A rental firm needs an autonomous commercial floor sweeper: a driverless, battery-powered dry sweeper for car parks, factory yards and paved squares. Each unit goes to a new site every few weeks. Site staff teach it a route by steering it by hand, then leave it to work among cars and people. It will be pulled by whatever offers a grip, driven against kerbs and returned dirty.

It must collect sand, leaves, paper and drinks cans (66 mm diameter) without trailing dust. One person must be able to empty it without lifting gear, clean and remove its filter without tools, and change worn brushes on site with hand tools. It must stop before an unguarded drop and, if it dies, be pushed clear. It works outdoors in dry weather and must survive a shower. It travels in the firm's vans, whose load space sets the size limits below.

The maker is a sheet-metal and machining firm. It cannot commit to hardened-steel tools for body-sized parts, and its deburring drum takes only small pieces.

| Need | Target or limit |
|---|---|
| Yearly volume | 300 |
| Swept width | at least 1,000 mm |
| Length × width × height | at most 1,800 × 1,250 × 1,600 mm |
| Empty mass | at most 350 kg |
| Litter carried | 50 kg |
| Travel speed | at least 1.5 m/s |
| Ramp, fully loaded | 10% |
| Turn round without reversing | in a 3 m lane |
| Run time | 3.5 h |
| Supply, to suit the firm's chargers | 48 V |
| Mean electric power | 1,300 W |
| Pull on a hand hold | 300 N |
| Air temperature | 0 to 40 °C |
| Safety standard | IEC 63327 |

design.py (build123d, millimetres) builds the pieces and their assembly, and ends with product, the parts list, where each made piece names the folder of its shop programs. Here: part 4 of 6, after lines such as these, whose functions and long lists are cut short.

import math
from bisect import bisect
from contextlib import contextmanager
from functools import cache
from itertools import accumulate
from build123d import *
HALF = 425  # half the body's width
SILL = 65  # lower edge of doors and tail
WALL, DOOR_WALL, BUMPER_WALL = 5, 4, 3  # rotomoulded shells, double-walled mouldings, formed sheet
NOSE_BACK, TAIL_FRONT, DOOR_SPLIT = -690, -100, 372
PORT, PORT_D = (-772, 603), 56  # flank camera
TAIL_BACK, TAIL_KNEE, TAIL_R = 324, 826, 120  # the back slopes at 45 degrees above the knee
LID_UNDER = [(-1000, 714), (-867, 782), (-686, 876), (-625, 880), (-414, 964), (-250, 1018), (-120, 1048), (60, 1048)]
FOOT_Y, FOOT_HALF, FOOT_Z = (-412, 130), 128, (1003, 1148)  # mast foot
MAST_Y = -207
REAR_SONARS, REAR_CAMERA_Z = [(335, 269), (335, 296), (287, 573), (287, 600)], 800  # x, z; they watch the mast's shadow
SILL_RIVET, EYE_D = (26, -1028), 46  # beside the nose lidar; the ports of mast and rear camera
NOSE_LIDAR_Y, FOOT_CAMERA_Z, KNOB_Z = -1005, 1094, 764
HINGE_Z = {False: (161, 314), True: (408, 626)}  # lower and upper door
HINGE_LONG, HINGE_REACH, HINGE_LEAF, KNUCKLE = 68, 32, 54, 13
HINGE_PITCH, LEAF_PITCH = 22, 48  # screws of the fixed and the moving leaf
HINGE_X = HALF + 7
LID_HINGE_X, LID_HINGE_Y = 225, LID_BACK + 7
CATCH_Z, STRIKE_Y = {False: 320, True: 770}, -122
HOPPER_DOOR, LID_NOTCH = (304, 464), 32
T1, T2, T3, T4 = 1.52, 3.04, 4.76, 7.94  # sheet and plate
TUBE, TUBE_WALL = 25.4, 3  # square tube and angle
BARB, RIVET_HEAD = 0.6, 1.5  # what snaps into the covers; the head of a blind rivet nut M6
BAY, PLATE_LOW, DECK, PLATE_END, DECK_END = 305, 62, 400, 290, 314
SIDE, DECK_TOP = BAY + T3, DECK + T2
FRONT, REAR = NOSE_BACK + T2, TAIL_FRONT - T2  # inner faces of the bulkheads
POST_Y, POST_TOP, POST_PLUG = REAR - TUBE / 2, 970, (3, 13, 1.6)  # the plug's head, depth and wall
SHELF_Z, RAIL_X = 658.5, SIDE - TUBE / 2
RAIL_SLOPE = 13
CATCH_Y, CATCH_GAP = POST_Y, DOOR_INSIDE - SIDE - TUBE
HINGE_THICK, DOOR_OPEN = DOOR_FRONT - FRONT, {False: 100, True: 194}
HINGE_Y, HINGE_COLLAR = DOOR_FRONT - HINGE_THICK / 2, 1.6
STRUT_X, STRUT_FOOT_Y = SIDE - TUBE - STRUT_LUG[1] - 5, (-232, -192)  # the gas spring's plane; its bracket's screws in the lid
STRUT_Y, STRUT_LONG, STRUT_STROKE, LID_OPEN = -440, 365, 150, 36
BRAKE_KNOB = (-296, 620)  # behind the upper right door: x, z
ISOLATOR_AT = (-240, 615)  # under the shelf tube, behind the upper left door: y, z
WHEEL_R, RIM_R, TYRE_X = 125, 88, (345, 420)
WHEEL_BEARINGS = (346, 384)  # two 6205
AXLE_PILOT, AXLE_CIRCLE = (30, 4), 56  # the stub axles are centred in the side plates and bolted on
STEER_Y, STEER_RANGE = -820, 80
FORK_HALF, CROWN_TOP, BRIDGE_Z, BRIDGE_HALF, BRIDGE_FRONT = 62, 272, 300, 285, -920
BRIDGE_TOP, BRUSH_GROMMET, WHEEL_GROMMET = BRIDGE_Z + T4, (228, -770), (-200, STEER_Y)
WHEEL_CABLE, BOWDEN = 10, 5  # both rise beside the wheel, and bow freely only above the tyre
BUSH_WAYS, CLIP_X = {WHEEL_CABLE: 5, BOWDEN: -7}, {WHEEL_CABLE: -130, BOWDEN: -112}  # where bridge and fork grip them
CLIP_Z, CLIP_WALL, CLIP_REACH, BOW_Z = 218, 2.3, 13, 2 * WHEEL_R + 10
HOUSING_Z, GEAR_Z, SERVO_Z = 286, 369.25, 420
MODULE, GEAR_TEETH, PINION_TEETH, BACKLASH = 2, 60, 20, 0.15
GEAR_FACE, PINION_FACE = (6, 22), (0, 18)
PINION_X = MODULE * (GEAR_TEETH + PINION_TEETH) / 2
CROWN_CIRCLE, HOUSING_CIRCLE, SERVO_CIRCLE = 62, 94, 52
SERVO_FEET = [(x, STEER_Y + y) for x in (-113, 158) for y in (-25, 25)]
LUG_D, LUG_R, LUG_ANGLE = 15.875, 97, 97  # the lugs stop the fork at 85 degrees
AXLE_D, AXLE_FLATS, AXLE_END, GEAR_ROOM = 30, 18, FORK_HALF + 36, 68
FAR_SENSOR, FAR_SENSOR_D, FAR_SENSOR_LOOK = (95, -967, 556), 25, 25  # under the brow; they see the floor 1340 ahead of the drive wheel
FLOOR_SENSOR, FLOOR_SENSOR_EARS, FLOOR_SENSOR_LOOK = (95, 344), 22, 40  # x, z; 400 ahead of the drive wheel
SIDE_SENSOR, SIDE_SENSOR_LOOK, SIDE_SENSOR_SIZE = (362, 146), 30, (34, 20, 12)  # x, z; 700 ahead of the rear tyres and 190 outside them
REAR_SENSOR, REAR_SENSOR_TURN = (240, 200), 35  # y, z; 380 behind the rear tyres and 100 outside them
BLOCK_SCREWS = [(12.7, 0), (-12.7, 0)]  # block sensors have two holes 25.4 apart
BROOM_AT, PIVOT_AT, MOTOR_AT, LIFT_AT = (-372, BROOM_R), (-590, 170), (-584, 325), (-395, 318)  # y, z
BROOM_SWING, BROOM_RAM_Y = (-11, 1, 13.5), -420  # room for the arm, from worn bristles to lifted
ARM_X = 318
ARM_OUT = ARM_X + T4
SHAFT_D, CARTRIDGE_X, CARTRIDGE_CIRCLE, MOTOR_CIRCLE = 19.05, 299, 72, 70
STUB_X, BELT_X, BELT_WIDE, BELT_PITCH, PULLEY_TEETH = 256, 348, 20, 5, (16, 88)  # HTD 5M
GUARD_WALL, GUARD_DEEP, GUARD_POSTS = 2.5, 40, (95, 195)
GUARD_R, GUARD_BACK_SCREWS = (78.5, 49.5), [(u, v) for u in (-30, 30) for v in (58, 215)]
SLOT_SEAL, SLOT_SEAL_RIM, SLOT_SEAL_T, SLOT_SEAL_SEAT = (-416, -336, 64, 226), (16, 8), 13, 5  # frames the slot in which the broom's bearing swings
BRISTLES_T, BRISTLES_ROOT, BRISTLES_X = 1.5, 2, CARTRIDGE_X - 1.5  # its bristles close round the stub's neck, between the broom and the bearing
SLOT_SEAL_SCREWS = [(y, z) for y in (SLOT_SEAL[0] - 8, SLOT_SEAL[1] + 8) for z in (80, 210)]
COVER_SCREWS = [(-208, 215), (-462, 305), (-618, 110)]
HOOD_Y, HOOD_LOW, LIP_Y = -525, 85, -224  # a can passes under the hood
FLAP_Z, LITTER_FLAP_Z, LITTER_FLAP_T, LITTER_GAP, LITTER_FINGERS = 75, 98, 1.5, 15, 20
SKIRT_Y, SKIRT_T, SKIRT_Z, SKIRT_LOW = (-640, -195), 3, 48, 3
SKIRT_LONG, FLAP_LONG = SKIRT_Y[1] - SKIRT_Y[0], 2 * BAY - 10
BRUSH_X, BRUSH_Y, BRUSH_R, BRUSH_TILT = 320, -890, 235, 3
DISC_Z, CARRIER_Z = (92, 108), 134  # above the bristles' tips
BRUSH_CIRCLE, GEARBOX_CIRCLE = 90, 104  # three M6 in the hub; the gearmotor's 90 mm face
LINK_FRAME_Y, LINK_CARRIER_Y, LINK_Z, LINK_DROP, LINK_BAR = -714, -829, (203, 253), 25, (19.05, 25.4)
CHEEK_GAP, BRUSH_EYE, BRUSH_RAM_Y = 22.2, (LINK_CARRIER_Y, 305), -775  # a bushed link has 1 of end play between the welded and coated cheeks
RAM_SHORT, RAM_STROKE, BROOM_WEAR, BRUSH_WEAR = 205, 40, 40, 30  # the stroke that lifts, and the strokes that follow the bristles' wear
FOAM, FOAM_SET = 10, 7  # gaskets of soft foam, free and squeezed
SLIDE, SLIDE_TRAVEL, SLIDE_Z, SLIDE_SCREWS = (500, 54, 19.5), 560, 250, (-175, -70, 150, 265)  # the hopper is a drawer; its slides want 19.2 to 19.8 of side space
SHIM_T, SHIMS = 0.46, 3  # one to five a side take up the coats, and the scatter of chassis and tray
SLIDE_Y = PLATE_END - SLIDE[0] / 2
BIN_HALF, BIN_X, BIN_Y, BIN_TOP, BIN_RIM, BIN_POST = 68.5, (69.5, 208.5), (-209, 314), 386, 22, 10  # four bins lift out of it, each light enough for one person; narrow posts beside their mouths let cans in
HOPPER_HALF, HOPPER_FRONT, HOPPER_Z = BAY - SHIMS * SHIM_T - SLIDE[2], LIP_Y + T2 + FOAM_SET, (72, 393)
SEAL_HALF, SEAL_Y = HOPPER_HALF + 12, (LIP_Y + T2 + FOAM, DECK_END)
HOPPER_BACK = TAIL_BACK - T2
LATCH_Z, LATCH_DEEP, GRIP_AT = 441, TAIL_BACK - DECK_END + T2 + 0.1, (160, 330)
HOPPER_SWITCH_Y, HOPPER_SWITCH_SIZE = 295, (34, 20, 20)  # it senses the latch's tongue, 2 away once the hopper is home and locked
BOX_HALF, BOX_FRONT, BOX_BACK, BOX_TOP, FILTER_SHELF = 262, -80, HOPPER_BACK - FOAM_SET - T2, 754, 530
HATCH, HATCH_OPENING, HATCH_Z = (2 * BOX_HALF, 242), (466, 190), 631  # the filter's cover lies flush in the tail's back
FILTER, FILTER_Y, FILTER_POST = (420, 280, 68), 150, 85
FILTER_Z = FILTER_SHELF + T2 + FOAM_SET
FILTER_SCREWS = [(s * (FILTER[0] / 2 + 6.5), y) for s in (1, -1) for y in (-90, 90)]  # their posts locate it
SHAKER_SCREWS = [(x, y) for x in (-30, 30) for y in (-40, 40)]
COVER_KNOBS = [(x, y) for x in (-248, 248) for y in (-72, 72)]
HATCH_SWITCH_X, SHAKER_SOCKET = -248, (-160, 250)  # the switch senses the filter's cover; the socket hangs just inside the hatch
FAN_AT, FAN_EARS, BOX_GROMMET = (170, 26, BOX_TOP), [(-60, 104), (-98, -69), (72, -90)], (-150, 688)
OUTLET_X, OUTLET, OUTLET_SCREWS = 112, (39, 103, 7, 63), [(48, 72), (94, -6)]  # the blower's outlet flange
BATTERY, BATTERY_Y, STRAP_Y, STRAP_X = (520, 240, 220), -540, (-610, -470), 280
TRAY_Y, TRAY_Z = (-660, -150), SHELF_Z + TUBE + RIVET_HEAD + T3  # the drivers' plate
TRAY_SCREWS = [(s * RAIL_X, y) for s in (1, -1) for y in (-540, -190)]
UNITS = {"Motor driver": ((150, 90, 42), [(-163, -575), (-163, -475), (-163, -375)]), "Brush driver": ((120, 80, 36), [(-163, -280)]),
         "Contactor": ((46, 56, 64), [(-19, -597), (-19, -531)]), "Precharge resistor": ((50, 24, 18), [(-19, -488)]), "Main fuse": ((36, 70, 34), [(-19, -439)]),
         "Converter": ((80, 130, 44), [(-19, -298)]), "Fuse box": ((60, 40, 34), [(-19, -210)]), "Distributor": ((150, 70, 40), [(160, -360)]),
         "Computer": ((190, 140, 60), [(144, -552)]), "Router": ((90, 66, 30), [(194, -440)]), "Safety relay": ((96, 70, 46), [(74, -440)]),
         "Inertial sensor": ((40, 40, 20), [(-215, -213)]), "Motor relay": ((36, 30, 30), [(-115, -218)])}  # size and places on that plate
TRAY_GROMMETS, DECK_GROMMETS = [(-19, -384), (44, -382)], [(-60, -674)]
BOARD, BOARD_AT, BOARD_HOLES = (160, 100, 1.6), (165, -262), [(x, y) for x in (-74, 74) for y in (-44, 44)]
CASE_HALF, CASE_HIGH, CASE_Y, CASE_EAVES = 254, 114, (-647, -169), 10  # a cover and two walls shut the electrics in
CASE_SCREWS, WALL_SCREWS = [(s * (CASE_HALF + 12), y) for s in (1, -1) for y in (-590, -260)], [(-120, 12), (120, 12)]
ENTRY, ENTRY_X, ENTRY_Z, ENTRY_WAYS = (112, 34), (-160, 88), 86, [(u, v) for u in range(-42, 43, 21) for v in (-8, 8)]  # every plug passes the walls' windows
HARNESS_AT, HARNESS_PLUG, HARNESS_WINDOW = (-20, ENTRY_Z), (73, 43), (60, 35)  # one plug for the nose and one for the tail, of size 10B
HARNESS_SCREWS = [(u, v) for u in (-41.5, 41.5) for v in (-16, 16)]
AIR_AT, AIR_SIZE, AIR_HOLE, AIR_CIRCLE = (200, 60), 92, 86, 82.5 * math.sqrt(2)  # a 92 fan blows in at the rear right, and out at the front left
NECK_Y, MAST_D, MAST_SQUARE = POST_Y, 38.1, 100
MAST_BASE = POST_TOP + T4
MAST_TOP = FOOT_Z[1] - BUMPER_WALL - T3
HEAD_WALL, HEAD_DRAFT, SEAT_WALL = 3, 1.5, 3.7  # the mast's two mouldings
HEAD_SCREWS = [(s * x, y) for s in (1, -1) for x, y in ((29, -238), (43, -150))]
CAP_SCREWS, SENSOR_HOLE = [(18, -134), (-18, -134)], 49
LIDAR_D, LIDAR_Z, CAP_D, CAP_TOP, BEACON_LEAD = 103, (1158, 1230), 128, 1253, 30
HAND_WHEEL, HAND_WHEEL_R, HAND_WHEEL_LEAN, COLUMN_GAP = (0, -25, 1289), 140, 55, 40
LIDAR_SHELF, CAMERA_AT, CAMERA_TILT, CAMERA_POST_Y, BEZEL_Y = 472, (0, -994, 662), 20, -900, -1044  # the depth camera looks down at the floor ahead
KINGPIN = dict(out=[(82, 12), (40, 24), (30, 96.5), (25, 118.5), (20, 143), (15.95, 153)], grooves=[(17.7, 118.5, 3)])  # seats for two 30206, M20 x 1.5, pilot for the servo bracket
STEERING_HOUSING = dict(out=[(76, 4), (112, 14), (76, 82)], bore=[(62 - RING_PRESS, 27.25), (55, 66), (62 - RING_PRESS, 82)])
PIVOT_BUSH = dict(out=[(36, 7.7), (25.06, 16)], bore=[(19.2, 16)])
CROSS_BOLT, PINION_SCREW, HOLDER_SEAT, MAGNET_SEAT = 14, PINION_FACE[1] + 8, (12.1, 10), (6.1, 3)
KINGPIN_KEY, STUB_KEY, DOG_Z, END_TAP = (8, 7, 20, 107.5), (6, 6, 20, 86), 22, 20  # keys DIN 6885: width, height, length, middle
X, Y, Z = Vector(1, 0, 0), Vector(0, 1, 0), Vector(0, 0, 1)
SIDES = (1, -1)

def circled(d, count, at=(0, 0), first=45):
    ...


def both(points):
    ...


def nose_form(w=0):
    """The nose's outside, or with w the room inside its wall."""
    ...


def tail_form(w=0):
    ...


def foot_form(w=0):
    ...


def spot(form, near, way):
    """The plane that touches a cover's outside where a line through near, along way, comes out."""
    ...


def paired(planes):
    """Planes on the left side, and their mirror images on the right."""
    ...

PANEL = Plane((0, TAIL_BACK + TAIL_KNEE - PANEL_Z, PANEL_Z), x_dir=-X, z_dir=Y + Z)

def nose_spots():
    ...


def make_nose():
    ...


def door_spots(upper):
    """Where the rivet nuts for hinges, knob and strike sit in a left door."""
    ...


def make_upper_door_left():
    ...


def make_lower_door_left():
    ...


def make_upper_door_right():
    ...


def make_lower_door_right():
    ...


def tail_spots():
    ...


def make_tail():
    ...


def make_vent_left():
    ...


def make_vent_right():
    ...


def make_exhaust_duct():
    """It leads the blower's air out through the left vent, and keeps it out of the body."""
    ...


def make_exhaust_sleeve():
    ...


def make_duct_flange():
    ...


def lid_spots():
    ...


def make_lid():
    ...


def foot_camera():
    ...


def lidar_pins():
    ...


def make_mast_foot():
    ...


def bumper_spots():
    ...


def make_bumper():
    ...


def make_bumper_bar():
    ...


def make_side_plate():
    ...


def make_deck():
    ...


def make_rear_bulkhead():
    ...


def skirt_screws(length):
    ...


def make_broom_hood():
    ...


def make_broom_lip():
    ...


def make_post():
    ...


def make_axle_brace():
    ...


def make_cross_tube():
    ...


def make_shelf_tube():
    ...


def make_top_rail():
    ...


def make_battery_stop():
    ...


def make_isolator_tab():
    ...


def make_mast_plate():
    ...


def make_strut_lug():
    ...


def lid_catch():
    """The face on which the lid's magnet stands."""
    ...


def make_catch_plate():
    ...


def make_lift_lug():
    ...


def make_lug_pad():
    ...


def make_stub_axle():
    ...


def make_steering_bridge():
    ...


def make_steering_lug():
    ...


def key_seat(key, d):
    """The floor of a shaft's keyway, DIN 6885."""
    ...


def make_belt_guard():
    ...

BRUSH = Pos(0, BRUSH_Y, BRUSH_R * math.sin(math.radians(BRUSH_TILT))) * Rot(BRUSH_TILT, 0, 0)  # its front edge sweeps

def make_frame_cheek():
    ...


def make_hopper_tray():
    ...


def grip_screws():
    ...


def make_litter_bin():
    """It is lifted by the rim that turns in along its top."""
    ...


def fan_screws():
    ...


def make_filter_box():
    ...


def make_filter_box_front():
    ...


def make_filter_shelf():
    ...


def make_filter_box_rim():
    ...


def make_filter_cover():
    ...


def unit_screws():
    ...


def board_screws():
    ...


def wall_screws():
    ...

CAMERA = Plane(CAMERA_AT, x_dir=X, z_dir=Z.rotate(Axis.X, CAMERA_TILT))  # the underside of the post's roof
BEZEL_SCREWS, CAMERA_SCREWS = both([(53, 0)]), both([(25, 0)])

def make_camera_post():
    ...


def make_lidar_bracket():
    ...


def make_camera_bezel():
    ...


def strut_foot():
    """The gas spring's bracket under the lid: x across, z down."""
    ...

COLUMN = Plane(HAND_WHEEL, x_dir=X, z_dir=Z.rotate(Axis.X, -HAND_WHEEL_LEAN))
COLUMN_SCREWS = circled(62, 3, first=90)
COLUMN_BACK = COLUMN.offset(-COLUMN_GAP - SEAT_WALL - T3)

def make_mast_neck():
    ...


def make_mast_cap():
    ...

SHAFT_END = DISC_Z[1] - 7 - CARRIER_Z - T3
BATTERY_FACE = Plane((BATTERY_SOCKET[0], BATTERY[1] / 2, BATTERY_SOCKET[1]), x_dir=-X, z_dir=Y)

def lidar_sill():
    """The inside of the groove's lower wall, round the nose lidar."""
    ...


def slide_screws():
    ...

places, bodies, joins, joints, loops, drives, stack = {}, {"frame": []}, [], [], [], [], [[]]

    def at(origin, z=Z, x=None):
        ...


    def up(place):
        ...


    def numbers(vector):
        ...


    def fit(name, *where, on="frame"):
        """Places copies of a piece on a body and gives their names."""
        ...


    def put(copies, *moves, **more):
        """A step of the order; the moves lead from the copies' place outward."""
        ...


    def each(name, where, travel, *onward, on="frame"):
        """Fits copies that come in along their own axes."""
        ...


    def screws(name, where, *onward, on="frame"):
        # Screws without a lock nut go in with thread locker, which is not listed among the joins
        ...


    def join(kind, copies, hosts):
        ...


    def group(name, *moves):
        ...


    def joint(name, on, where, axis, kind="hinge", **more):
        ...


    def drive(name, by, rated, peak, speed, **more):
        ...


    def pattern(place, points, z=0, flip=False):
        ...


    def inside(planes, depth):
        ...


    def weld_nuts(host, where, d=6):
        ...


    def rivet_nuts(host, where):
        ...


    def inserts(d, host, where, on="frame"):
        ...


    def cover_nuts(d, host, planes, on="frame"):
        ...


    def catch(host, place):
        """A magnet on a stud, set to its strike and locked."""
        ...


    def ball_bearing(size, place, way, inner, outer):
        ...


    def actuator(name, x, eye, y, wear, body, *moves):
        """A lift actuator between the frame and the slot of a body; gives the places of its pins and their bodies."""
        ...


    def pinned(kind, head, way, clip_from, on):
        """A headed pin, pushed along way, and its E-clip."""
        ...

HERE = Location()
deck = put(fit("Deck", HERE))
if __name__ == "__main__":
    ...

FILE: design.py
    weld_nuts(deck, pattern(HERE, both([(STRAP_X, y) for y in STRAP_Y]), DECK, True))
    plates = join("weld", put(fit("Side plate", Pos(BAY, 0), Pos(-SIDE, 0)), -Z * 30), deck)
    front = join("weld", put(fit("Front bulkhead", Pos(0, FRONT)), -Y * 30), deck)
    join("weld", plates, front)
    for name, place in (("Broom hood", HERE), ("Broom lip", Pos(0, LIP_Y + T2))):
        join("weld", plates + deck, put(fit(name, place), -Z * 350))
    weld_nuts(plates, [at((s * BAY, *p), -X * s) for p in COVER_SCREWS for s in SIDES])
    join("weld", put(fit("Battery stop", *(at((x, BATTERY_Y + s * (BATTERY[1] / 2 + 1), DECK_TOP), X * s, Y * s) for x, s in both([(170, 1), (170, -1)]))), Z * 40), deck)
    pad = join("weld", put(fit("Lug pad", Pos(-SIDE - T4, 0)), -X * 20), plates[1:])
    join("weld", put(fit("Lift lug", Pos(-SIDE - 2 * T4, 0)), -X * 20), pad)
    rear = join("weld", put(fit("Rear bulkhead", HERE), Z * 40), deck)
    posts = join("weld", [put(fit("Post", at((s * (SIDE + TUBE / 2), POST_Y, SILL), Z, X * s)), X * s * 100)[0] for s in SIDES], plates)
    join("weld", posts, rear)
    shelves = put(fit("Shelf tube", *(at((s * RAIL_X, FRONT, SHELF_Z + TUBE / 2), Y, Z) for s in SIDES)), Z * 400)
    cross = put(fit("Cross tube", at((-SIDE, POST_Y, POST_TOP - TUBE / 2), X, Y)), Z * 100)
    join("weld", posts + rear, cross)
    slope = Y.rotate(Axis.X, RAIL_SLOPE)
    on_rail = lambda x, y: Vector(x, y, POST_TOP - TUBE / 2 + (y - REAR + TUBE) * slope.Z / slope.Y)
    rails = put(fit("Top rail", *(at(on_rail(s * RAIL_X, FRONT), slope, slope.cross(X)) for s in SIDES)), Z * 250)
    for tubes, host in ((shelves, front), (shelves, rear), (rails, front), (rails, cross)):
        join("weld", tubes, host)
    rivet_nuts([tube for tube in shelves for _ in SIDES], pattern(HERE, TRAY_SCREWS, SHELF_Z + TUBE))
    join("weld", put(fit("Isolator tab", Pos(SIDE - TUBE - T3, 0)), -X * 20), shelves[:1])
    catch_plate = join("weld", put(fit("Catch plate", lid_catch().offset(-T2).location), Y * 20), front)
    join("weld", put(fit("Mast plate", Pos(0, NECK_Y, POST_TOP)), Z * 100), cross)
    strut_lug = at(on_rail(SIDE - TUBE, STRUT_Y), -X, slope)
    join("weld", each("Strut lug", [strut_lug], 30), rails)
    bridge = join("weld", put(fit("Steering bridge", HERE), -Y * 30), front)
    join("weld", put(fit("Bumper bar", HERE), -Y * 30), bridge)
    join("weld", put(fit("Steering lug", *(Pos(*circled(2 * LUG_R, 1, (0, STEER_Y), s * LUG_ANGLE - 90)[0], BRIDGE_Z) for s in SIDES)), -Z * 30), bridge)
    join("weld", put(fit("Camera post", HERE), Z * 120), bridge)
    weld_nuts(join("weld", put(fit("Lidar bracket", HERE), -Y * 30), bridge), pattern(HERE, both([(38, NOSE_LIDAR_Y)]), LIDAR_SHELF), 4)

    cheeks = lambda s: [Pos(s * BRUSH_X + CHEEK_GAP / 2, 0), Pos(s * BRUSH_X - CHEEK_GAP / 2 - T2, 0)]
    join("weld", put(fit("Frame cheek", *cheeks(1), *cheeks(-1)), -Y * 30), front)
    braces = [put(fit("Axle brace", at((s * (SIDE + TUBE / 2), REAR, WHEEL_R + 38 + TUBE / 2), Y, Z)), X * s * 130)[0] for s in SIDES]
    for hosts in (plates, posts):
        join("weld", braces, hosts)
    BOX, hatch = Pos(0, FILTER_Y), at((0, BOX_BACK + T2, HATCH_Z), Y, -X)
    with group("filter box", Z * 40, Y * 450):
        box = join("weld", put(fit("Filter box", HERE)), deck)
        weld_nuts(box, pattern(HERE, fan_screws(), BOX_TOP - T1, True))
        box_front = join("weld", put(fit("Filter box front", Pos(0, BOX_FRONT)), -Y * 30), box)
        filter_shelf = join("weld", put(fit("Filter shelf", BOX * Pos(0, 0, FILTER_SHELF)), -Z * 160), box)
        with group("filter box rim", Y * 30):
            box_rim = join("weld", put(fit("Filter box rim", HERE)), box)
            weld_nuts(box_rim, pattern(hatch, COVER_KNOBS, -T2, True))
        join("weld", filter_shelf + deck, box_front)
        join("weld", filter_shelf + deck, box_rim)
        weld_nuts(filter_shelf, pattern(BOX, FILTER_SCREWS, FILTER_SHELF, True))
    join("press", each("Post plug", [post * Rot(180, 0, 0) for post in places["Post"]], 20), posts)  # after coating

    # ---- rear wheels
    for s, name in zip(SIDES, ("left wheel", "right wheel")):
        axle = at((0, 0, WHEEL_R), X * s, Y)
        each("Stub axle", [axle * Pos(0, 0, SIDE - AXLE_PILOT[1])], 40)
        screws("Cap screw M8x16", pattern(axle, circled(AXLE_CIRCLE, 4), BAY, True))
        with group(name, X * s * 100):
            wheel = put(fit("Rear rim", axle, on=name) + fit("Rear tyre", axle, on=name))
            join("press", ball_bearing(6205, axle * Pos(0, 0, WHEEL_BEARINGS[0]), -X * s * 30, "frame", name)[1:], wheel)
            each("Wheel spacer", [axle * Pos(0, 0, WHEEL_BEARINGS[0] + 15)], 70)
            join("press", ball_bearing(6205, axle * Pos(0, 0, WHEEL_BEARINGS[1]), X * s * 50, "frame", name)[1:], wheel)
        each("Axle washer", [axle * Pos(0, 0, WHEEL_BEARINGS[1] + 15)], 40)
        each("Lock nut M16", [axle * Pos(0, 0, WHEEL_BEARINGS[1] + 21)], 40)
        joint(name, "frame", (s * sum(TYRE_X) / 2, 0, WHEEL_R), X)

    # ---- steering head, fork and drive wheel
    king = lambda z, flip=False: Pos(0, STEER_Y, z) * Rot(180 * flip, 0, 0)
    lower, upper = king(HOUSING_Z + STEERING_HOUSING["bore"][0][1], True), king(HOUSING_Z + STEERING_HOUSING["bore"][1][1])
    with group("steering head", -Z * 90):
        housing = put(fit("Steering housing", king(HOUSING_Z)))
        join("press", each("Taper cup", [lower, upper], 40), housing)
        each("Taper cone", [lower], 40, on="steering")
        join("press", each("Shaft seal", [king(HOUSING_Z + 1)], -20), housing)
    screws("Cap screw M8x20", pattern(king(BRIDGE_TOP), circled(HOUSING_CIRCLE, 4)))
    with group("fork", -Z * 140):
        crown = put(fit("Fork crown", king(CROWN_TOP - T4), on="steering"))
        legs = join("weld", put(fit("Fork leg", *(Pos(x, STEER_Y, WHEEL_R) for x in (FORK_HALF, -FORK_HALF - T4)), on="steering"), -Z * 20), crown)
        arm_front = STEER_Y + WHEEL_CABLE / 2 + CLIP_WALL
        join("weld", put(fit("Cable arm", Pos(0, arm_front + T4), on="steering"), -X * 20), legs[1:])
        seat = each("Kingpin", [king(CROWN_TOP)], 20, on="steering")
        screws("Cap screw M8x20", pattern(king(CROWN_TOP - T4), circled(CROWN_CIRCLE, 4), flip=True), on="steering")
    each("Taper cone", [upper], 80, on="steering")
    each("Key 8x7", [king(CROWN_TOP) * key_seat(KINGPIN_KEY, 25).location], 20, on="steering")
    gear = each("Steering gear", [king(GEAR_Z)], 60, Y * 30, on="steering")
    each("Washer M20", [king(GEAR_Z + GEAR_FACE[1])], 40, on="steering")
    each("Thin nut M20", [king(GEAR_Z + GEAR_FACE[1] + z) for z in (3, 13)], 40, on="steering")
    for name, (_, deep) in (("Magnet holder", HOLDER_SEAT), ("Encoder magnet", MAGNET_SEAT)):
        seat = join("glue", each(name, [king(CROWN_TOP + KINGPIN["out"][-1][1] - deep)], 20, on="steering"), seat)
    servo = Pos(PINION_X, STEER_Y, SERVO_Z + T3)
    output = servo * Rot(0, 0, 180 / PINION_TEETH)
    with group("steering drive", Z * 130):
        bracket = put(fit("Servo bracket", HERE))
        join("weld", [put(fit("Gear guard", Pos(0, STEER_Y + s * GEAR_ROOM + T2 * (s > 0))), Y * s * 20)[0] for s in SIDES], bracket)
        join("press", each("Pilot bush", [king(SERVO_Z + T3)], 15), bracket)
        unit = put(fit("Steering servo", servo) + fit("Steering servo shaft", output, on="pinion"), Z * 70)
        screws("Cap screw M5x12", pattern(servo, circled(SERVO_CIRCLE, 4), -T3, True))
        pinion = each("Steering pinion", [output * Pos(0, 0, -50)], -50, on="pinion")
        screws("Set screw M5x8", [output * at((0, -15, PINION_SCREW - 50), -Y)], on="pinion")
        each("Steering encoder", [king(SERVO_Z + T3)], 20)
        screws("Cap screw M4x8", pattern(king(SERVO_Z + T3 + 3), both([(24, 0)])))
    each("Thick washer M6", pattern(HERE, SERVO_FEET, BRIDGE_TOP + T3), 10)
    screws("Cap screw M6x16", pattern(HERE, SERVO_FEET, BRIDGE_TOP + T3 + 3))
    hub = at((0, STEER_Y, WHEEL_R), X, Y)
    wheel_motor = put(fit("Wheel motor stator", hub, on="steering") + fit("Wheel motor hub", hub, on="drive wheel") + fit("Drive tyre", hub, on="drive wheel"), -Z * 60)
    for name, x in (("Axle washer", FORK_HALF + T4), ("Lock nut M16", FORK_HALF + T4 + 6)):
        each(name, [at((s * x, STEER_Y, WHEEL_R), X * s) for s in SIDES], 40, on="steering")
    for name, clip in (("Cable clip", at((CLIP_X[WHEEL_CABLE], arm_front, CLIP_Z), -Y, X)), ("Bowden clip", at((CLIP_X[BOWDEN], arm_front + T4, CLIP_Z), Y, X))):
        each(name, [clip], 20, on="steering")
        screws("Button screw M5x8", [clip * Pos(CLIP_REACH, 0, 1.8)], on="steering")
    joint("steering", "frame", (0, STEER_Y, BRIDGE_Z), Z, range=[-STEER_RANGE, STEER_RANGE])
    joint("pinion", "frame", servo.position, Z)
    joint("drive wheel", "steering", hub.position, X)
    drive("steering", unit, 40, 90, 60)  # as the driver limits the current
    drive("drive wheel", wheel_motor[:2], 60, 130, 127 * 6, brake=True)

    # ---- roller broom
    def skirted(rubber, bar, place, length, t=SKIRT_T, turned_round=False):
        """A rubber skirt under its strip, bolted through the sheet behind it."""
        for name, z in ((rubber, 0), (bar, t)):
            put(fit(name, place * Pos(0, 0, z)), up(place) * 20)
        ends = pattern(place, skirt_screws(length), t + T2), pattern(place, skirt_screws(length), -T2, True)
        screws("Button screw M5x16", ends[turned_round])
        each("Lock nut M5", ends[not turned_round], 10)

    def broom_end(s, arm, stub):
        """An arm with its bearing cartridge and stub shaft."""
        along = lambda x: at((s * x, *BROOM_AT), X * s, Z)
        put(fit("Bearing cartridge", along(CARTRIDGE_X), on="broom arm"))
        for z in (2, 16):
            ball_bearing(6204, along(CARTRIDGE_X + z), X * s * 50, "broom", "broom arm")
        each("Circlip 47", [along(CARTRIDGE_X + 30.05)], 20, on="broom arm")
        put(arm, -X * s * 40)
        screws("Button screw M6x16", pattern(along(ARM_X), circled(CARTRIDGE_CIRCLE, 3, first=0), flip=True), on="broom arm")
        shaft = each(stub, [along(STUB_X)], -80, on="broom")
        join("press", put(fit("Dog pin", along(STUB_X + DOG_Z) * at((-28, 0, 0), X), on="broom"), Z * 60), shaft)
        stubs[s] = shaft[0]
        return along

    stubs = {}
    skirted("Litter flap", "Flap strip", at((0, HOOD_Y - T2, LITTER_FLAP_Z), -Y, X), FLAP_LONG, LITTER_FLAP_T, True)
    skirted("Cross flap", "Flap strip", at((0, LIP_Y, FLAP_Z), -Y, X), FLAP_LONG, turned_round=True)
    join("press", each("Pivot bush", [at((s * (SIDE + PIVOT_BUSH["out"][0][1]), *PIVOT_AT), -X * s) for s in SIDES], -30), plates)
    put(fit("Broom roller", at((0, *BROOM_AT), X, Z), on="broom"), X * 720)
    for s, x in zip(SIDES, (SIDE, -SIDE - T2)):
        with group(f"broom cover {'left' if s > 0 else 'right'}", X * s * 120):
            put(fit("Broom cover", Pos(x, 0)))
            frame = Pos(SIDE, 0, sum(SLOT_SEAL[2:])) * Rot(0, 180, 0) if s > 0 else Pos(-SIDE, 0)
            put(fit("Slot seal bristles", Pos(s * BRISTLES_X, 0)) + fit("Slot seal frame", frame), -X * s * 20)
            screws("Cap screw M4x8", [at((s * (SIDE - SLOT_SEAL_SEAT), *p), -X * s) for p in SLOT_SEAL_SCREWS])
            skirted("Side skirt", "Skirt strip", at((s * (SIDE + T2), sum(SKIRT_Y) / 2, SKIRT_Z), X * s, Y * s), SKIRT_LONG)
        each("Short star knob" if s > 0 else "Button screw M6x14", [at((s * (SIDE + T2), *p), X * s) for p in COVER_SCREWS], 30)
    motor = at((-ARM_X, *MOTOR_AT), -X, Y)
    guard = at((-ARM_OUT, *BROOM_AT), -X, X.cross(Vector(0, *MOTOR_AT) - Vector(0, *BROOM_AT)))
    with group("broom drive", -X * 780):
        drive_arm = fit("Drive arm", Pos(-ARM_OUT, 0), on="broom arm")
        along = broom_end(-1, drive_arm, "Drive stub")
        join("weld", put(fit("Cross shaft", Pos(0, *PIVOT_AT), on="broom arm"), X * 40), drive_arm)
        unit = put(fit("Broom motor", motor, on="broom arm") + fit("Broom motor shaft", motor, on="broom motor"), X * 70)
        each("Thick washer M6", pattern(motor, circled(MOTOR_CIRCLE, 4), T4), 10, on="broom arm")
        screws("Cap screw M6x20", pattern(motor, circled(MOTOR_CIRCLE, 4), T4 + 3), on="broom arm")
        each("Guard back", [guard], 40, on="broom arm")
        screws("Button screw M5x8", pattern(guard, GUARD_BACK_SCREWS, T1), on="broom arm")
    each("Shim washer", [at((-ARM_OUT - 0.02, *LIFT_AT), -X)], 30, on="broom float")
    for eye, body in actuator("broom", -ARM_OUT - 10.35, LIFT_AT, BROOM_RAM_Y, BROOM_WEAR, "broom arm", -X * 120):
        pinned("Eye", eye - X * 10.02, X, Z, body)
    each("Key 6x6", [along(STUB_X) * key_seat(STUB_KEY, 20).location], 5, -X * 50, on="broom")
    pulleys = each("Broom pulley", [along(BELT_X)], 50, on="broom") + each("Motor pulley", [motor * Pos(0, 0, BELT_X - ARM_X)], 50, on="broom motor")
    screws("Set screw M5x8", [motor * at((0, 14, BELT_X - ARM_X - 16), Y)], on="broom motor")
    each("Thick washer M8", [along(BELT_X + 7)], 20, on="broom")
    screws("Button screw M8x16", [along(BELT_X + 11)], on="broom")
    belt = fit("Belt", Pos(-BELT_X - BELT_WIDE / 2, 0), on="broom arm")
    stack[-1].append({"put": belt, "in_place": "wound"})  # slipped over the large pulley with the motor slid in
    guard_posts = [(0, v) for v in GUARD_POSTS]
    each("Guard post", pattern(guard, guard_posts), 12, on="broom arm")
    each("Belt guard", [guard], 110, on="broom arm")
    each("Large washer M5", pattern(guard, guard_posts, GUARD_DEEP + GUARD_WALL), 10, on="broom arm")
    screws("Button screw M5x10", pattern(guard, guard_posts, GUARD_DEEP + GUARD_WALL + 1.2), on="broom arm")
    with group("broom idler", X * 170):
        idler_arm = fit("Idler arm", Pos(ARM_X, 0), on="broom arm")
        along = broom_end(1, idler_arm, "Idler stub")
        join("weld", each("Idler hub", [at((ARM_OUT, *PIVOT_AT), X, Z)], 20, on="broom arm"), idler_arm)
        each("Thick washer M8", [along(CARTRIDGE_X + 30)], 20, on="broom")
        screws("Button screw M8x16", [along(CARTRIDGE_X + 34)], on="broom")
    bolt = Pos(ARM_OUT + CROSS_BOLT, *PIVOT_AT)
    screws("Cap screw M6x45", pattern(bolt, [(0, 0)], 17), on="broom arm")
    each("Lock nut M6", pattern(bolt, [(0, 0)], -17, True), 16, on="broom arm")
    joint("broom arm", "frame", (0, *PIVOT_AT), X)
    joint("broom", "broom arm", (0, *BROOM_AT), -X)
    joint("broom motor", "broom arm", motor.position, -X)
    drive("broom", unit, 13.4, 27, 545 * 6)

    # ---- side brushes
    for s, side in zip(SIDES, ("left", "right")):
        x, carrier, brush = s * BRUSH_X, f"{side} carrier", f"{side} brush"
        spindle = Pos(x, 0) * BRUSH
        gearbox = spindle * Pos(0, 0, CARRIER_Z + T3) * Rot(0, 0, 90 - 90 * s)
        head = lambda y, z: (x + s * (CHEEK_GAP / 2 + T2), y, z)
        for z, link in zip(LINK_Z, (f"{side} lower link", f"{side} upper link")):
            a, b = Vector(x, LINK_FRAME_Y, z), Vector(x, LINK_CARRIER_Y, z - LINK_DROP)
            with group(link, -Y * 60):
                bar = put(fit("Brush link", at((a + b) / 2, X, b - a), on=link))
                join("press", each("Link bush", [at(p + X * k * LINK_BAR[0] / 2, X * k) for p in (a, b) for k in SIDES], 15, on=link), bar)
            pinned("Link", head(LINK_FRAME_Y, z), -X * s, -Y, "frame")
            joint(link, "frame", a, X)
        with group(carrier, -Y * 120):
            base = put(fit("Carrier plate", spindle * Pos(0, 0, CARRIER_Z), on=carrier))
            join("weld", put(fit("Carrier cheek", *cheeks(s), on=carrier), Z * 20), base)
            unit = put(fit("Brush motor", gearbox, on=carrier) + fit("Brush motor shaft", gearbox, on=brush), up(spindle) * 170)
            screws("Cap screw M6x16", pattern(gearbox, circled(GEARBOX_CIRCLE, 4), -T3, True), on=carrier)
            end = gearbox * Pos(0, 0, SHAFT_END - 1)
            each("Brush hub", [end], -40, on=brush)
            each("Hub washer", pattern(end, [(0, 0)], 0, True), 20, on=brush)
            screws("Button screw M6x16", pattern(end, [(0, 0)], -T3, True), on=brush)
        for z in LINK_Z:
            pinned("Link", head(LINK_CARRIER_Y, z - LINK_DROP), -X * s, Y, carrier)
        for eye, body in actuator(side, x, BRUSH_EYE, BRUSH_RAM_Y, BRUSH_WEAR, carrier, -Y * 60):
            pinned("Eye", head(eye.Y, eye.Z), -X * s, Z if body == "frame" else Y, body)
        joint(carrier, f"{side} lower link", (x, LINK_CARRIER_Y, LINK_Z[0] - LINK_DROP), X)
        loops.append({"between": [f"{side} upper link", carrier], "at": [x, LINK_CARRIER_Y, LINK_Z[1] - LINK_DROP], "axis": numbers(X)})
        joint(brush, carrier, gearbox.position, -up(spindle) * s)
        drive(brush, unit, 8, 16, 90 * 6)

    # ---- fan, filter and shaker; unplugged, the shaker comes out through the hatch without a tool, and so does the filter
    fan = Pos(*FAN_AT)
    unit = put(fit("Blower", fan) + fit("Impeller", fan, on="fan"), Z * 40)
    screws("Button screw M6x12", pattern(fan, FAN_EARS, 4))
    with group("duct", X * 60):
        flange = put(fit("Duct flange", HERE))
        duct = join("glue", put(fit("Exhaust duct", HERE), X * 20), flange)
    screws("Button screw M5x8", [fan * at((OUTLET_X + 3, *p), X) for p in OUTLET_SCREWS], X * 50)
    join("glue", put(fit("Vent seal", HERE), X * 20), duct)
    joint("fan", "frame", fan.position, -Z)
    drive("fan", unit, 0.8, 1.6, 3000 * 6)
    shaker_socket = Plane((*SHAKER_SOCKET, BOX_TOP - T1), x_dir=X, z_dir=-Z)
    each("Shaker socket", [shaker_socket.location], 80, Y * 100)
    each("Panel nut", inside([shaker_socket], T1), 45)
    each("Hatch switch", pattern(hatch, [(-HATCH_SWITCH_X, 0)]), 45)
    each("Thin nut M8", pattern(hatch, [(-HATCH_SWITCH_X, 0)], -T2, True), 40, X * 50, Y * 80)
    each("Filter post", pattern(BOX, FILTER_SCREWS, FILTER_SHELF + T2), 20, Y * 280)
    join("glue", each("Filter gasket", [BOX * Pos(0, 0, FILTER_SHELF + T2)], 10, Y * 320), filter_shelf)
    each("Panel filter", [BOX * Pos(0, 0, FILTER_Z)], 10, Y * 320)
    shaker = BOX * Pos(0, 0, FILTER_Z + FILTER[2] + T2)
    with group("shaker", Z * 36, Y * 330):
        grid = put(fit("Shaker frame", shaker * Pos(0, 0, -T2)))
        join("press", each("Clinch stud", pattern(shaker, SHAKER_SCREWS, -T2), -20) + each("Rubber bush", pattern(shaker, FILTER_SCREWS), 10), grid)
        unit = put(fit("Shaker", shaker) + fit("Shaker weight", shaker, on="shaker"), Z * 20)
        each("Lock nut M5", pattern(shaker, SHAKER_SCREWS, 5.5), 12)
    for name, z in (("Large washer M6", 0), ("Short star knob", 1.5)):
        each(name, pattern(BOX, FILTER_SCREWS, FILTER_SHELF + T2 + FILTER_POST + z), 20)
    each("Shaker plug", [shaker_socket.location], 30, Y * 100)
    joint("shaker", "frame", (shaker * Pos(0, 0, 38)).position, X)
    drive("shaker", unit, 0.09, 0.3, 6500 * 6)
    each("Box grommet", [at((BOX_GROMMET[0], BOX_FRONT, BOX_GROMMET[1]), Y)], -20)
    join("glue", each("Cover gasket", [hatch], 30), box_rim)
    each("Spacer 10x7", pattern(hatch, COVER_KNOBS), 20)
    each("Filter cover", [hatch * Pos(0, 0, FOAM_SET)], 30)
    each("Star knob", pattern(hatch, COVER_KNOBS, T2 + FOAM_SET), 30)
    seals = each("Hopper seal", [Pos(s * (HOPPER_HALF - 1), 0, DECK - FOAM) for s in SIDES], -20)
    join("glue", seals + each("Rear seal", [at((0, DECK_END + FOAM, 0), -Y, X)], -20), deck)
    join("glue", put(fit("Mouth seal", at((0, SEAL_Y[0], 0), -Y, X)), -Z * 20, Y * 560), ["Broom lip-1"])

    # ---- hopper
    latch, drawn = at((0, TAIL_BACK, LATCH_Z), Y, -X), {"latch": 90}
    hopper_switch = Pos(0, HOPPER_SWITCH_Y, DECK_TOP)
    each("Hopper switch", [hopper_switch], 26, Y * 60)
    screws("Cap screw M3x10", pattern(hopper_switch, BLOCK_SCREWS, -T2, True))
    slides = {name: at((s * (HOPPER_HALF + SLIDE[2]), SLIDE_Y, SLIDE_Z), -X * s, Y) for s, name in zip(SIDES, ("left slide", "right slide"))}
    with group("hopper", Y * 560):
        back = put(fit("Hopper back", Pos(0, TAIL_BACK), on="hopper"))
        join("weld", put(fit("Hopper tray", HERE, on="hopper"), -Y * 20), back)
        each("Handle", [at((x, TAIL_BACK, z), Y, X) for x, z in both([GRIP_AT])], 20, on="hopper")
        screws("Button screw M8x16", [at((x, HOPPER_BACK, z), -Y) for x, z in grip_screws()], on="hopper")
        for name, slide in slides.items():
            rails = put(fit("Slide outer rail", slide) + fit("Slide middle rail", slide, on=name) + fit("Slide inner rail", slide, on="hopper"), up(slide) * -30)
            joint(name, "frame", slide.position, Y, "slide", range=[0, SLIDE_TRAVEL / 2], after=dict(drawn), holds_by=rails[:2])
            drawn[name] = SLIDE_TRAVEL / 2
            each("Large washer M5", pattern(slide, slide_screws(), SLIDE[2] + T1), 10, on="hopper")
            screws("Button screw M5x8", pattern(slide, slide_screws(), SLIDE[2] + T1 + 1.2), on="hopper")
        join("rests", each("Litter bin", [Pos(s * x, 0) for x in BIN_X for s in SIDES], 400, on="hopper"), ["Hopper tray-1"])
        unit = put(fit("Latch body", latch, on="hopper") + fit("Latch knob", latch, on="latch"), Y * 30)
        each("Panel nut", pattern(latch, [(0, 0)], -T2, True), 20, on="hopper")
    for slide in slides.values():
        for k in range(SHIMS):
            put(fit("Slide shim", slide * Pos(0, 0, -(k + 1) * SHIM_T)), Y * 560)
        screws("Button screw M5x12", pattern(slide, slide_screws(), -SHIMS * SHIM_T - T3, True))
    put(fit("Latch tongue", latch, on="latch"), X * HOPPER_DOOR[0], aside={unit[1]: numbers(Y * 4)})  # fitted on the bench, and turned aside as the hopper goes in
    each("Large washer M4", pattern(latch, [(0, 0)], -LATCH_DEEP - 4, True), 10, on="latch")
    screws("Cap screw M4x8", pattern(latch, [(0, 0)], -LATCH_DEEP - 5, True), on="latch")
    joint("hopper", "left slide", slides["left slide"].position, Y, "slide", range=[0, SLIDE_TRAVEL / 2], after=drawn, holds_by=["Latch tongue-1", "Deck-1"])
    joint("latch", "hopper", latch.position, Y, range=[0, 90], holds_by=unit)

    # ---- battery and electrics
    each("Deck grommet", pattern(HERE, DECK_GROMMETS, DECK_TOP), 20)
    each("Bridge grommet", pattern(HERE, both([BRUSH_GROMMET]), BRIDGE_TOP), 20)
    each("Cable bush", pattern(HERE, [WHEEL_GROMMET], BRIDGE_TOP), 20)
    release = Plane((BRAKE_KNOB[0], FRONT, BRAKE_KNOB[1]), x_dir=X, z_dir=Y)
    each("Brake knob", [release.location], 60)
    each("Panel nut", inside([release], T2), 45)
    for place in (at((x, BRIDGE_FRONT, z), -Y, X) for x, z in both([FLOOR_SENSOR])):
        each("Floor sensor", [place], 20)
        screws("Cap screw M4x12", pattern(place, both([(FLOOR_SENSOR_EARS, 0)]), 3))
    for s in SIDES:
        place = at((s * SIDE, *REAR_SENSOR), X * s, Y.rotate(Axis.X, REAR_SENSOR_TURN) * s)
        each("Floor sensor", [place], 20)
        screws("Cap screw M4x8", pattern(place, both([(FLOOR_SENSOR_EARS, 0)]), 3))
        place = at((s * SIDE_SENSOR[0], NOSE_BACK, SIDE_SENSOR[1]), -Y, X.rotate(Axis.Y, s * (90 + SIDE_SENSOR_LOOK)))
        each("Side floor sensor", [place], 20)
        screws("Cap screw M3x10", pattern(place, BLOCK_SCREWS, -T2, True))
    isolator = Plane((SIDE - TUBE, *ISOLATOR_AT), x_dir=Y, z_dir=X)
    each("Isolator", [isolator.location], 60)
    each("Panel nut", inside([isolator], T3), 45)
    with group("battery", X * 720):
        pack = put(fit("Battery", Pos(0, BATTERY_Y, DECK_TOP)))
        each("Battery strap", [Pos(0, y, DECK_TOP) for y in STRAP_Y], 240)
    screws("Button screw M6x12", pattern(HERE, both([(STRAP_X, y) for y in STRAP_Y]), DECK_TOP + T1), Z * 150)
    with group("electrics", Z * 8, X * 740):
        put(fit("Driver plate", Pos(0, 0, TRAY_Z - T3)))
        each("Large grommet", pattern(HERE, TRAY_GROMMETS, TRAY_Z), 20)
        for name, (_, spots) in UNITS.items():
            each(name, pattern(HERE, spots, TRAY_Z), 80)
        screws("Cap screw M4x8", pattern(HERE, unit_screws(), TRAY_Z + 3))
        each("Standoff", pattern(HERE, board_screws(), TRAY_Z), 20)
        each("Vehicle board", [Pos(*BOARD_AT, TRAY_Z + 10)], 70)
        screws("Cap screw M3x6", pattern(HERE, board_screws(), TRAY_Z + 10 + BOARD[2]))
        sockets = []
        for end, air, wall in (("front", "Outlet filter", Pos(0, CASE_Y[0], TRAY_Z)), ("rear", "Case fan", Pos(0, CASE_Y[1], TRAY_Z) * Rot(0, 0, 180))):
            face = wall * Plane.XZ.location
            with group(f"{end} wall", Z * 120):
                host = put(fit("Cable wall", wall))
                sockets += each("Harness socket", pattern(face, [HARNESS_AT]), 20)
                each(air, pattern(face, [AIR_AT]), 20)
                screws("Cap screw M4x8", pattern(face * Pos(*HARNESS_AT), HARNESS_SCREWS, -T1, True) + pattern(face, circled(AIR_CIRCLE, 4, AIR_AT), -T1, True))
            join("snap", each("Cable entry", pattern(face, [(x, ENTRY_Z) for x in ENTRY_X]), 15), host)
        screws("Cap screw M4x8", pattern(HERE, wall_screws(), TRAY_Z + T1))
    screws("Button screw M6x20", pattern(HERE, TRAY_SCREWS, TRAY_Z))
    put(fit("Electrics cover", Pos(0, 0, TRAY_Z)), Z * 5, Y * 26, Z * 55, -Y * 53, Z * 300)
    screws("Cap screw M4x8", pattern(HERE, CASE_SCREWS, TRAY_Z + T1))
    join("snap", each("Battery plug", [places["Battery"][0] * BATTERY_FACE.location], 25, X * 200), pack)  # with the isolator off
    put(fit("Depth camera", CAMERA.location), -CAMERA.y_dir * 80)
    with group("bezel", -CAMERA.y_dir * 50):
        inserts(4, put(fit("Camera bezel", HERE)), pattern(CAMERA.location, BEZEL_SCREWS))
    screws("Cap screw M4x12", pattern(CAMERA.location, CAMERA_SCREWS + BEZEL_SCREWS, T3))

    # ---- doors
    def hinged(leaf, spots, hinges, way, body):
        """Rivet nuts and hinges on a door or lid."""
        cover_nuts(5, leaf, spots, body)
        for place in hinges:
            put(fit("Hinge fixed leaf", place) + fit("Hinge moving leaf", place, on=body), way * 20)
            screws("Countersunk screw M5x20", [place * at((-HINGE_REACH, 0.1, k * LEAF_PITCH / 2), -Y) for k in SIDES], on=body)
        return [place * at((-HINGE_REACH, -HINGE_THICK / 2 - T2, k * HINGE_PITCH / 2), -Y) for place in hinges for k in SIDES]

    for s, side in zip(SIDES, ("left", "right")):
        for high, tier in ((False, "lower"), (True, "upper")):
            name, spots = f"{tier} door {side}", [p for p in paired(door_spots(high)) if p.origin.X * s > 0]
            magnet = catch([posts[s < 0]], at((s * (SIDE + TUBE), CATCH_Y, CATCH_Z[high]), X * s))
            with group(name, X * s * 120):
                leaf = put(fit(name.capitalize(), HERE, on=name))
                fixings = hinged(leaf, spots, [at((s * HINGE_X, HINGE_Y, z), Z * s, X * s) for z in HINGE_Z[high]], -Y, name)
                strike = each("Door strike", [spots[-1].location], 15, on=name)
                if high:
                    each("Door knob", [spots[-2].location], 20, on=name)
            screws("Button screw M5x8", fixings)
            joint(name, "frame", (s * HINGE_X, HINGE_Y, HINGE_Z[high][0]), -Z * s, range=[0, DOOR_OPEN[high]], holds_by=magnet + strike)

    # ---- nose and bumper
    def camera(name, d, form, room, near, way, host):
        """Snaps a camera cup into a cover, and gives its size, its slant and the depth of its barbs."""
        touch = spot(form, near, way)
        seat = Plane(touch.origin, x_dir=touch.z_dir - way * touch.z_dir.dot(way), z_dir=way)
        join("snap", each(name, [seat.location], 60), host)
        grip = max((seat.origin - spot(room, seat.from_local_coords((2 * u, v * (d / 2 + BARB))), way).origin).dot(way) for u in SIDES for v in SIDES)
        return d, round(touch.z_dir.get_angle(way), 1), round(grip + 0.1, 1)

    spots = nose_spots()
    with group("nose", -Y * 380):
        nose = put(fit("Nose", HERE))
        join("snap", each("Sonar", [p.location for p in spots["sonars"]], 30), nose)
        cover_nuts(5, nose, spots["bumper"])
        cover_nuts(6, nose, spots["bolts"])
        each("Lidar collar", [lidar_sill().location], 20)
        join("snap", each("Push rivet", [p.location for p in spots["rivets"]], 15), nose)
        join("snap", each("Lid buffer", [p.location for p in spots["buffers"]], 15), nose)
        flank_cup, _ = (camera("Flank camera", PORT_D, nose_form(), nose_form(WALL), (s * HALF, *PORT), X * s, nose) for s in SIDES)
        far_cup, _ = (camera("Far floor sensor", FAR_SENSOR_D, nose_form(), nose_form(WALL), p.origin, p.z_dir, nose) for p in spots["sensors"])
    for p in spots["bolts"]:
        screws("Button screw M6x20", [p.offset(T2).location], Y * 100, Z * (TRAY_Z + 30 - p.origin.Z), X * (math.copysign(CASE_HALF + 15, p.origin.X) - p.origin.X), Z * 300)
    join("snap", each("Harness plug", places["Harness socket"][:1], 100, Z * 300), sockets[:1])
    lidar = Pos(0, NOSE_LIDAR_Y, LIDAR_SHELF - T2)
    each("Nose lidar", [lidar], -120)
    screws("Cap screw M4x12", pattern(lidar, both([(38, 0)]), -4, True))
    with group("bumper", -Y * 500):
        bumper = put(fit("Bumper", HERE))
        join("glue", put(fit("Safety edge", HERE), Z * 60), bumper)
    screws("Button screw M5x20", [p.location for p in bumper_spots()])

    # ---- lid and its gas spring
    spots, pivot = lid_spots(), Vector(0, LID_HINGE_Y, LID_UNDER[-1][1] - HINGE_THICK / 2)
    low, top = on_rail(STRUT_X, STRUT_Y), strut_foot().from_local_coords((0, 0, 25))
    strut, shut = at(low, top - low, X.cross(top - low)), (top - low).length
    put(fit("Gas spring rod", strut, on="strut rod") + fit("Gas spring tube", strut * Pos(0, 0, shut - STRUT_LONG), on="strut tube"), -X * 40)
    each("Strut screw", [at(low + X * 5, -X)], 25)
    catch(catch_plate, lid_catch().location)

    with group("lid", Z * 350):
        lid = put(fit("Lid", HERE, on="lid"))
        fixings = hinged(lid, sum(spots.values(), []), [at(pivot + X * s * LID_HINGE_X, X, Y) for s in SIDES], -Z, "lid")
        each("Lid knob", [spots["knob"][0].location], 15, on="lid")
        each("Door strike", [spots["strike"][0].location], 15, on="lid")
        each("Strut bracket", [strut_foot().location], 20, on="lid")
        screws("Button screw M5x20", [p.offset(T2).location for p in spots["strut"]], on="lid")
    screws("Button screw M5x8", fixings)
    each("Strut screw", [at(top - X * 5, X)], 22, Y * 50, -X * 140, -Z * 130, on="lid")
    each("Lock nut M5", [at(top - X * (5 + T2), -X)], 110, -Z * 130, on="lid")
    joint("lid", "frame", pivot, -X, range=[0, LID_OPEN], holds_by=["Gas spring tube-1", "Gas spring rod-1"])  # the gas spring holds it open; a magnet, not named here, holds it shut
    joint("strut rod", "frame", low, X)
    joint("strut tube", "strut rod", top, up(strut), "slide", range=[0, STRUT_LONG - shut])
    loops.append({"between": ["strut tube", "lid"], "at": numbers(top), "axis": numbers(X)})

    # ---- mast and hand wheel
    column = COLUMN.offset(-COLUMN_GAP).location
    with group("mast", Z * 130):
        neck = put(fit("Mast neck", HERE))
        inserts(5, neck, pattern(HERE, HEAD_SCREWS, FOOT_Z[1], True) + pattern(HERE, CAP_SCREWS, CAP_TOP - HEAD_WALL))
        foot_cup = camera("Mast camera", EYE_D, foot_form(), foot_form(BUMPER_WALL), foot_camera(), -Y, put(fit("Mast foot", HERE), -Z * 20))
        with group("mast tube", -Z * 320):
            top = put(fit("Mast top", Pos(0, 0, MAST_TOP)))
            tube = join("weld", put(fit("Mast tube", Pos(0, NECK_Y, MAST_BASE + T4)), -Z * 20), top)
            join("weld", put(fit("Mast flange", Pos(0, NECK_Y, MAST_BASE)), -Z * 20), tube)
            legs = join("weld", put(fit("Column cheek", Pos(25, 0), Pos(-25 - T3, 0)), Z * 20), top)
            join("weld", legs, each("Column plate", [COLUMN_BACK.location], 20))
            for name, place in zip(("Lidar dowel", "Diamond pin"), pattern(HERE, lidar_pins(), MAST_TOP)):
                join("press", each(name, [place], 15), top)
        screws("Cap screw M5x16", pattern(HERE, HEAD_SCREWS, MAST_TOP, True), -Z * 40, -Y * 50)
        each("Lidar seat", [Pos(0, MAST_Y, MAST_TOP + T3)], 20)
        each("Mast lidar", [Pos(0, MAST_Y, LIDAR_Z[0])], 40)
        screws("Cap screw M6x25", pattern(HERE, [(0, MAST_Y)], MAST_TOP, True))
        with group("cap", Z * 80):
            put(fit("Mast cap", HERE))
            each("Beacon", [Pos(0, MAST_Y, CAP_TOP)], 20)
            each("Large washer M6", pattern(HERE, [(0, MAST_Y)], CAP_TOP - HEAD_WALL, True), 25)
            screws("Button screw M6x16", pattern(HERE, [(0, MAST_Y)], CAP_TOP - HEAD_WALL - 1.5, True))
        screws("Button screw M5x10", pattern(HERE, CAP_SCREWS, CAP_TOP))
    screws("Cap screw M8x16", pattern(Pos(0, NECK_Y), circled(MAST_SQUARE * math.sqrt(2), 4), POST_TOP, True), -Z * 80)
    unit = put(fit("Hand wheel sensor", column) + fit("Hand wheel shaft", column, on="hand wheel"), up(column) * 60)
    screws("Cap screw M4x12", pattern(column, COLUMN_SCREWS, 4))
    with group("hand wheel", up(column) * 30):
        spokes = put(fit("Hand wheel spokes", COLUMN.location, on="hand wheel"))
        hoop = join("weld", each("Hand wheel rim", [COLUMN.location * Rot(0, 0, a) for a in (0, 180)], 25, on="hand wheel"), spokes)
        join("weld", hoop[:1], hoop[1:])
    each("Thick washer M8", [COLUMN.offset(T4 / 2).location], 25, on="hand wheel")
    each("Lock nut M8", [COLUMN.offset(T4 / 2 + 4).location], 25, on="hand wheel")
    joint("hand wheel", "frame", HAND_WHEEL, COLUMN.z_dir, holds_by=unit)

    # ---- tail
    spots = tail_spots()
    with group("tail", Y * 450):
        tail = put(fit("Tail", HERE))
        join("snap", each("Sonar", [p.location for p in spots["sonars"]], 30), tail)
        join("snap", put(fit("Vent right", HERE), -X * 50), tail)
        rear_cup = camera("Rear camera", EYE_D, tail_form(), tail_form(WALL), (0, TAIL_BACK, REAR_CAMERA_Z), Y, tail)
        each("Rubber washer", [p.location for p in spots["feet"]] + inside(spots["feet"], WALL), 10)
        each("Spacer 12x11", [p.offset(-WALL - 3).location for p in spots["feet"]], 20)
        each("Handle", [p.offset(3).location for p in spots["handles"]], 20)
        each("Large washer M8", inside(spots["feet"], WALL + 3), 10)
        screws("Cap screw M8x25", inside(spots["feet"], WALL + 5))
        for name, plane in zip(("Stop button", "Stop button", "Key switch", "Charge socket", "Drive lever"), spots["switches"]):
            each(name, [plane.location], 60)
            each("Panel nut", inside([plane], WALL), 45)
        each("Screen", [PANEL.location], 30)
        screws("Cap screw M4x12", inside(spots["screen"], WALL))
        cover_nuts(6, tail, spots["bolts"])
    stack[-1][-1]["put"] += join("snap", fit("Harness plug", places["Harness socket"][1]), sockets[1:])  # it comes with the tail, and is pushed home under the open lid
    screws("Button screw M6x20", [p.offset(T2).location for p in spots["bolts"]], -Y * 30)
    with group("vent", X * 130):
        vent = join("snap", put(fit("Vent left", HERE)), tail)
        join("glue", put(fit("Exhaust sleeve", HERE), -X * 20), vent)

    # ---- side brushes go on after the bumper
    for s, brush in zip(SIDES, ("left brush", "right brush")):
        spindle = Pos(s * BRUSH_X, 0) * BRUSH * Rot(0, 0, 90 - 90 * s)
        each("Side brush", [spindle], -30, on=brush)
        each("Large washer M6", pattern(spindle, circled(BRUSH_CIRCLE, 3), DISC_Z[0], True), 10, on=brush)
        screws("Cap screw M6x25", pattern(spindle, circled(BRUSH_CIRCLE, 3), DISC_Z[0] - 1.5, True), on=brush)

    assembly = Compound(children=[
        *[place * make_nose() for place in places["Nose"]],  # Nose
        *[place * make_tail() for place in places["Tail"]],  # Tail
        *[place * make_upper_door_left() for place in places["Upper door left"]],  # Upper door left
        *[place * make_upper_door_right() for place in places["Upper door right"]],  # Upper door right
        *[place * make_lower_door_left() for place in places["Lower door left"]],  # Lower door left
        *[place * make_lower_door_right() for place in places["Lower door right"]],  # Lower door right
        *[place * make_lid() for place in places["Lid"]],  # Lid
        *[place * make_mast_foot() for place in places["Mast foot"]],  # Mast foot
        *[place * make_mast_neck() for place in places["Mast neck"]],  # Mast neck
        *[place * make_mast_cap() for place in places["Mast cap"]],  # Mast cap
        *[place * make_bumper() for place in places["Bumper"]],  # Bumper
        *[place * make_belt_guard() for place in places["Belt guard"]],  # Belt guard
        *[place * make_vent_left() for place in places["Vent left"]],  # Vent left
        *[place * make_vent_right() for place in places["Vent right"]],  # Vent right
        *[place * make_camera_bezel() for place in places["Camera bezel"]],  # Camera bezel
        *[place * make_exhaust_duct() for place in places["Exhaust duct"]],  # Exhaust duct
        *[place * make_exhaust_sleeve() for place in places["Exhaust sleeve"]],  # Exhaust sleeve
        *[place * make_duct_flange() for place in places["Duct flange"]],  # Duct flange
        *[place * make_litter_bin() for place in places["Litter bin"]],  # Litter bin
        *[place * make_deck() for place in places["Deck"]],  # Deck
        *[place * make_side_plate() for place in places["Side plate"]],  # Side plate
        *[place * make_rear_bulkhead() for place in places["Rear bulkhead"]],  # Rear bulkhead
        *[place * make_broom_hood() for place in places["Broom hood"]],  # Broom hood
        *[place * make_broom_lip() for place in places["Broom lip"]],  # Broom lip
        *[place * make_bumper_bar() for place in places["Bumper bar"]],  # Bumper bar
        *[place * make_battery_stop() for place in places["Battery stop"]],  # Battery stop
        *[place * make_lift_lug() for place in places["Lift lug"]],  # Lift lug
        *[place * make_lug_pad() for place in places["Lug pad"]],  # Lug pad
        *[place * make_axle_brace() for place in places["Axle brace"]],  # Axle brace
        *[place * make_catch_plate() for place in places["Catch plate"]],  # Catch plate
        *[place * make_isolator_tab() for place in places["Isolator tab"]],  # Isolator tab
        *[place * make_post() for place in places["Post"]],  # Post
        *[place * make_cross_tube() for place in places["Cross tube"]],  # Cross tube
        *[place * make_shelf_tube() for place in places["Shelf tube"]],  # Shelf tube
        *[place * make_top_rail() for place in places["Top rail"]],  # Top rail
        *[place * make_mast_plate() for place in places["Mast plate"]],  # Mast plate
        *[place * make_strut_lug() for place in places["Strut lug"]],  # Strut lug
        *[place * make_steering_bridge() for place in places["Steering bridge"]],  # Steering bridge
        *[place * make_steering_lug() for place in places["Steering lug"]],  # Steering lug
        *[place * make_camera_post() for place in places["Camera post"]],  # Camera post
        *[place * make_lidar_bracket() for place in places["Lidar bracket"]],  # Lidar bracket
        *[place * make_frame_cheek() for place in places["Frame cheek"]],  # Frame cheek
        *[place * make_stub_axle() for place in places["Stub axle"]],  # Stub axle
        *[place * make_filter_box() for place in places["Filter box"]],  # Filter box
        *[place * make_filter_box_front() for place in places["Filter box front"]],  # Filter box front
        *[place * make_filter_shelf() for place in places["Filter shelf"]],  # Filter shelf
        *[place * make_filter_box_rim() for place in places["Filter box rim"]],  # Filter box rim
        *[place * make_filter_cover() for place in places["Filter cover"]],  # Filter cover
        *[place * make_hopper_tray() for place in places["Hopper tray"]],  # Hopper tray
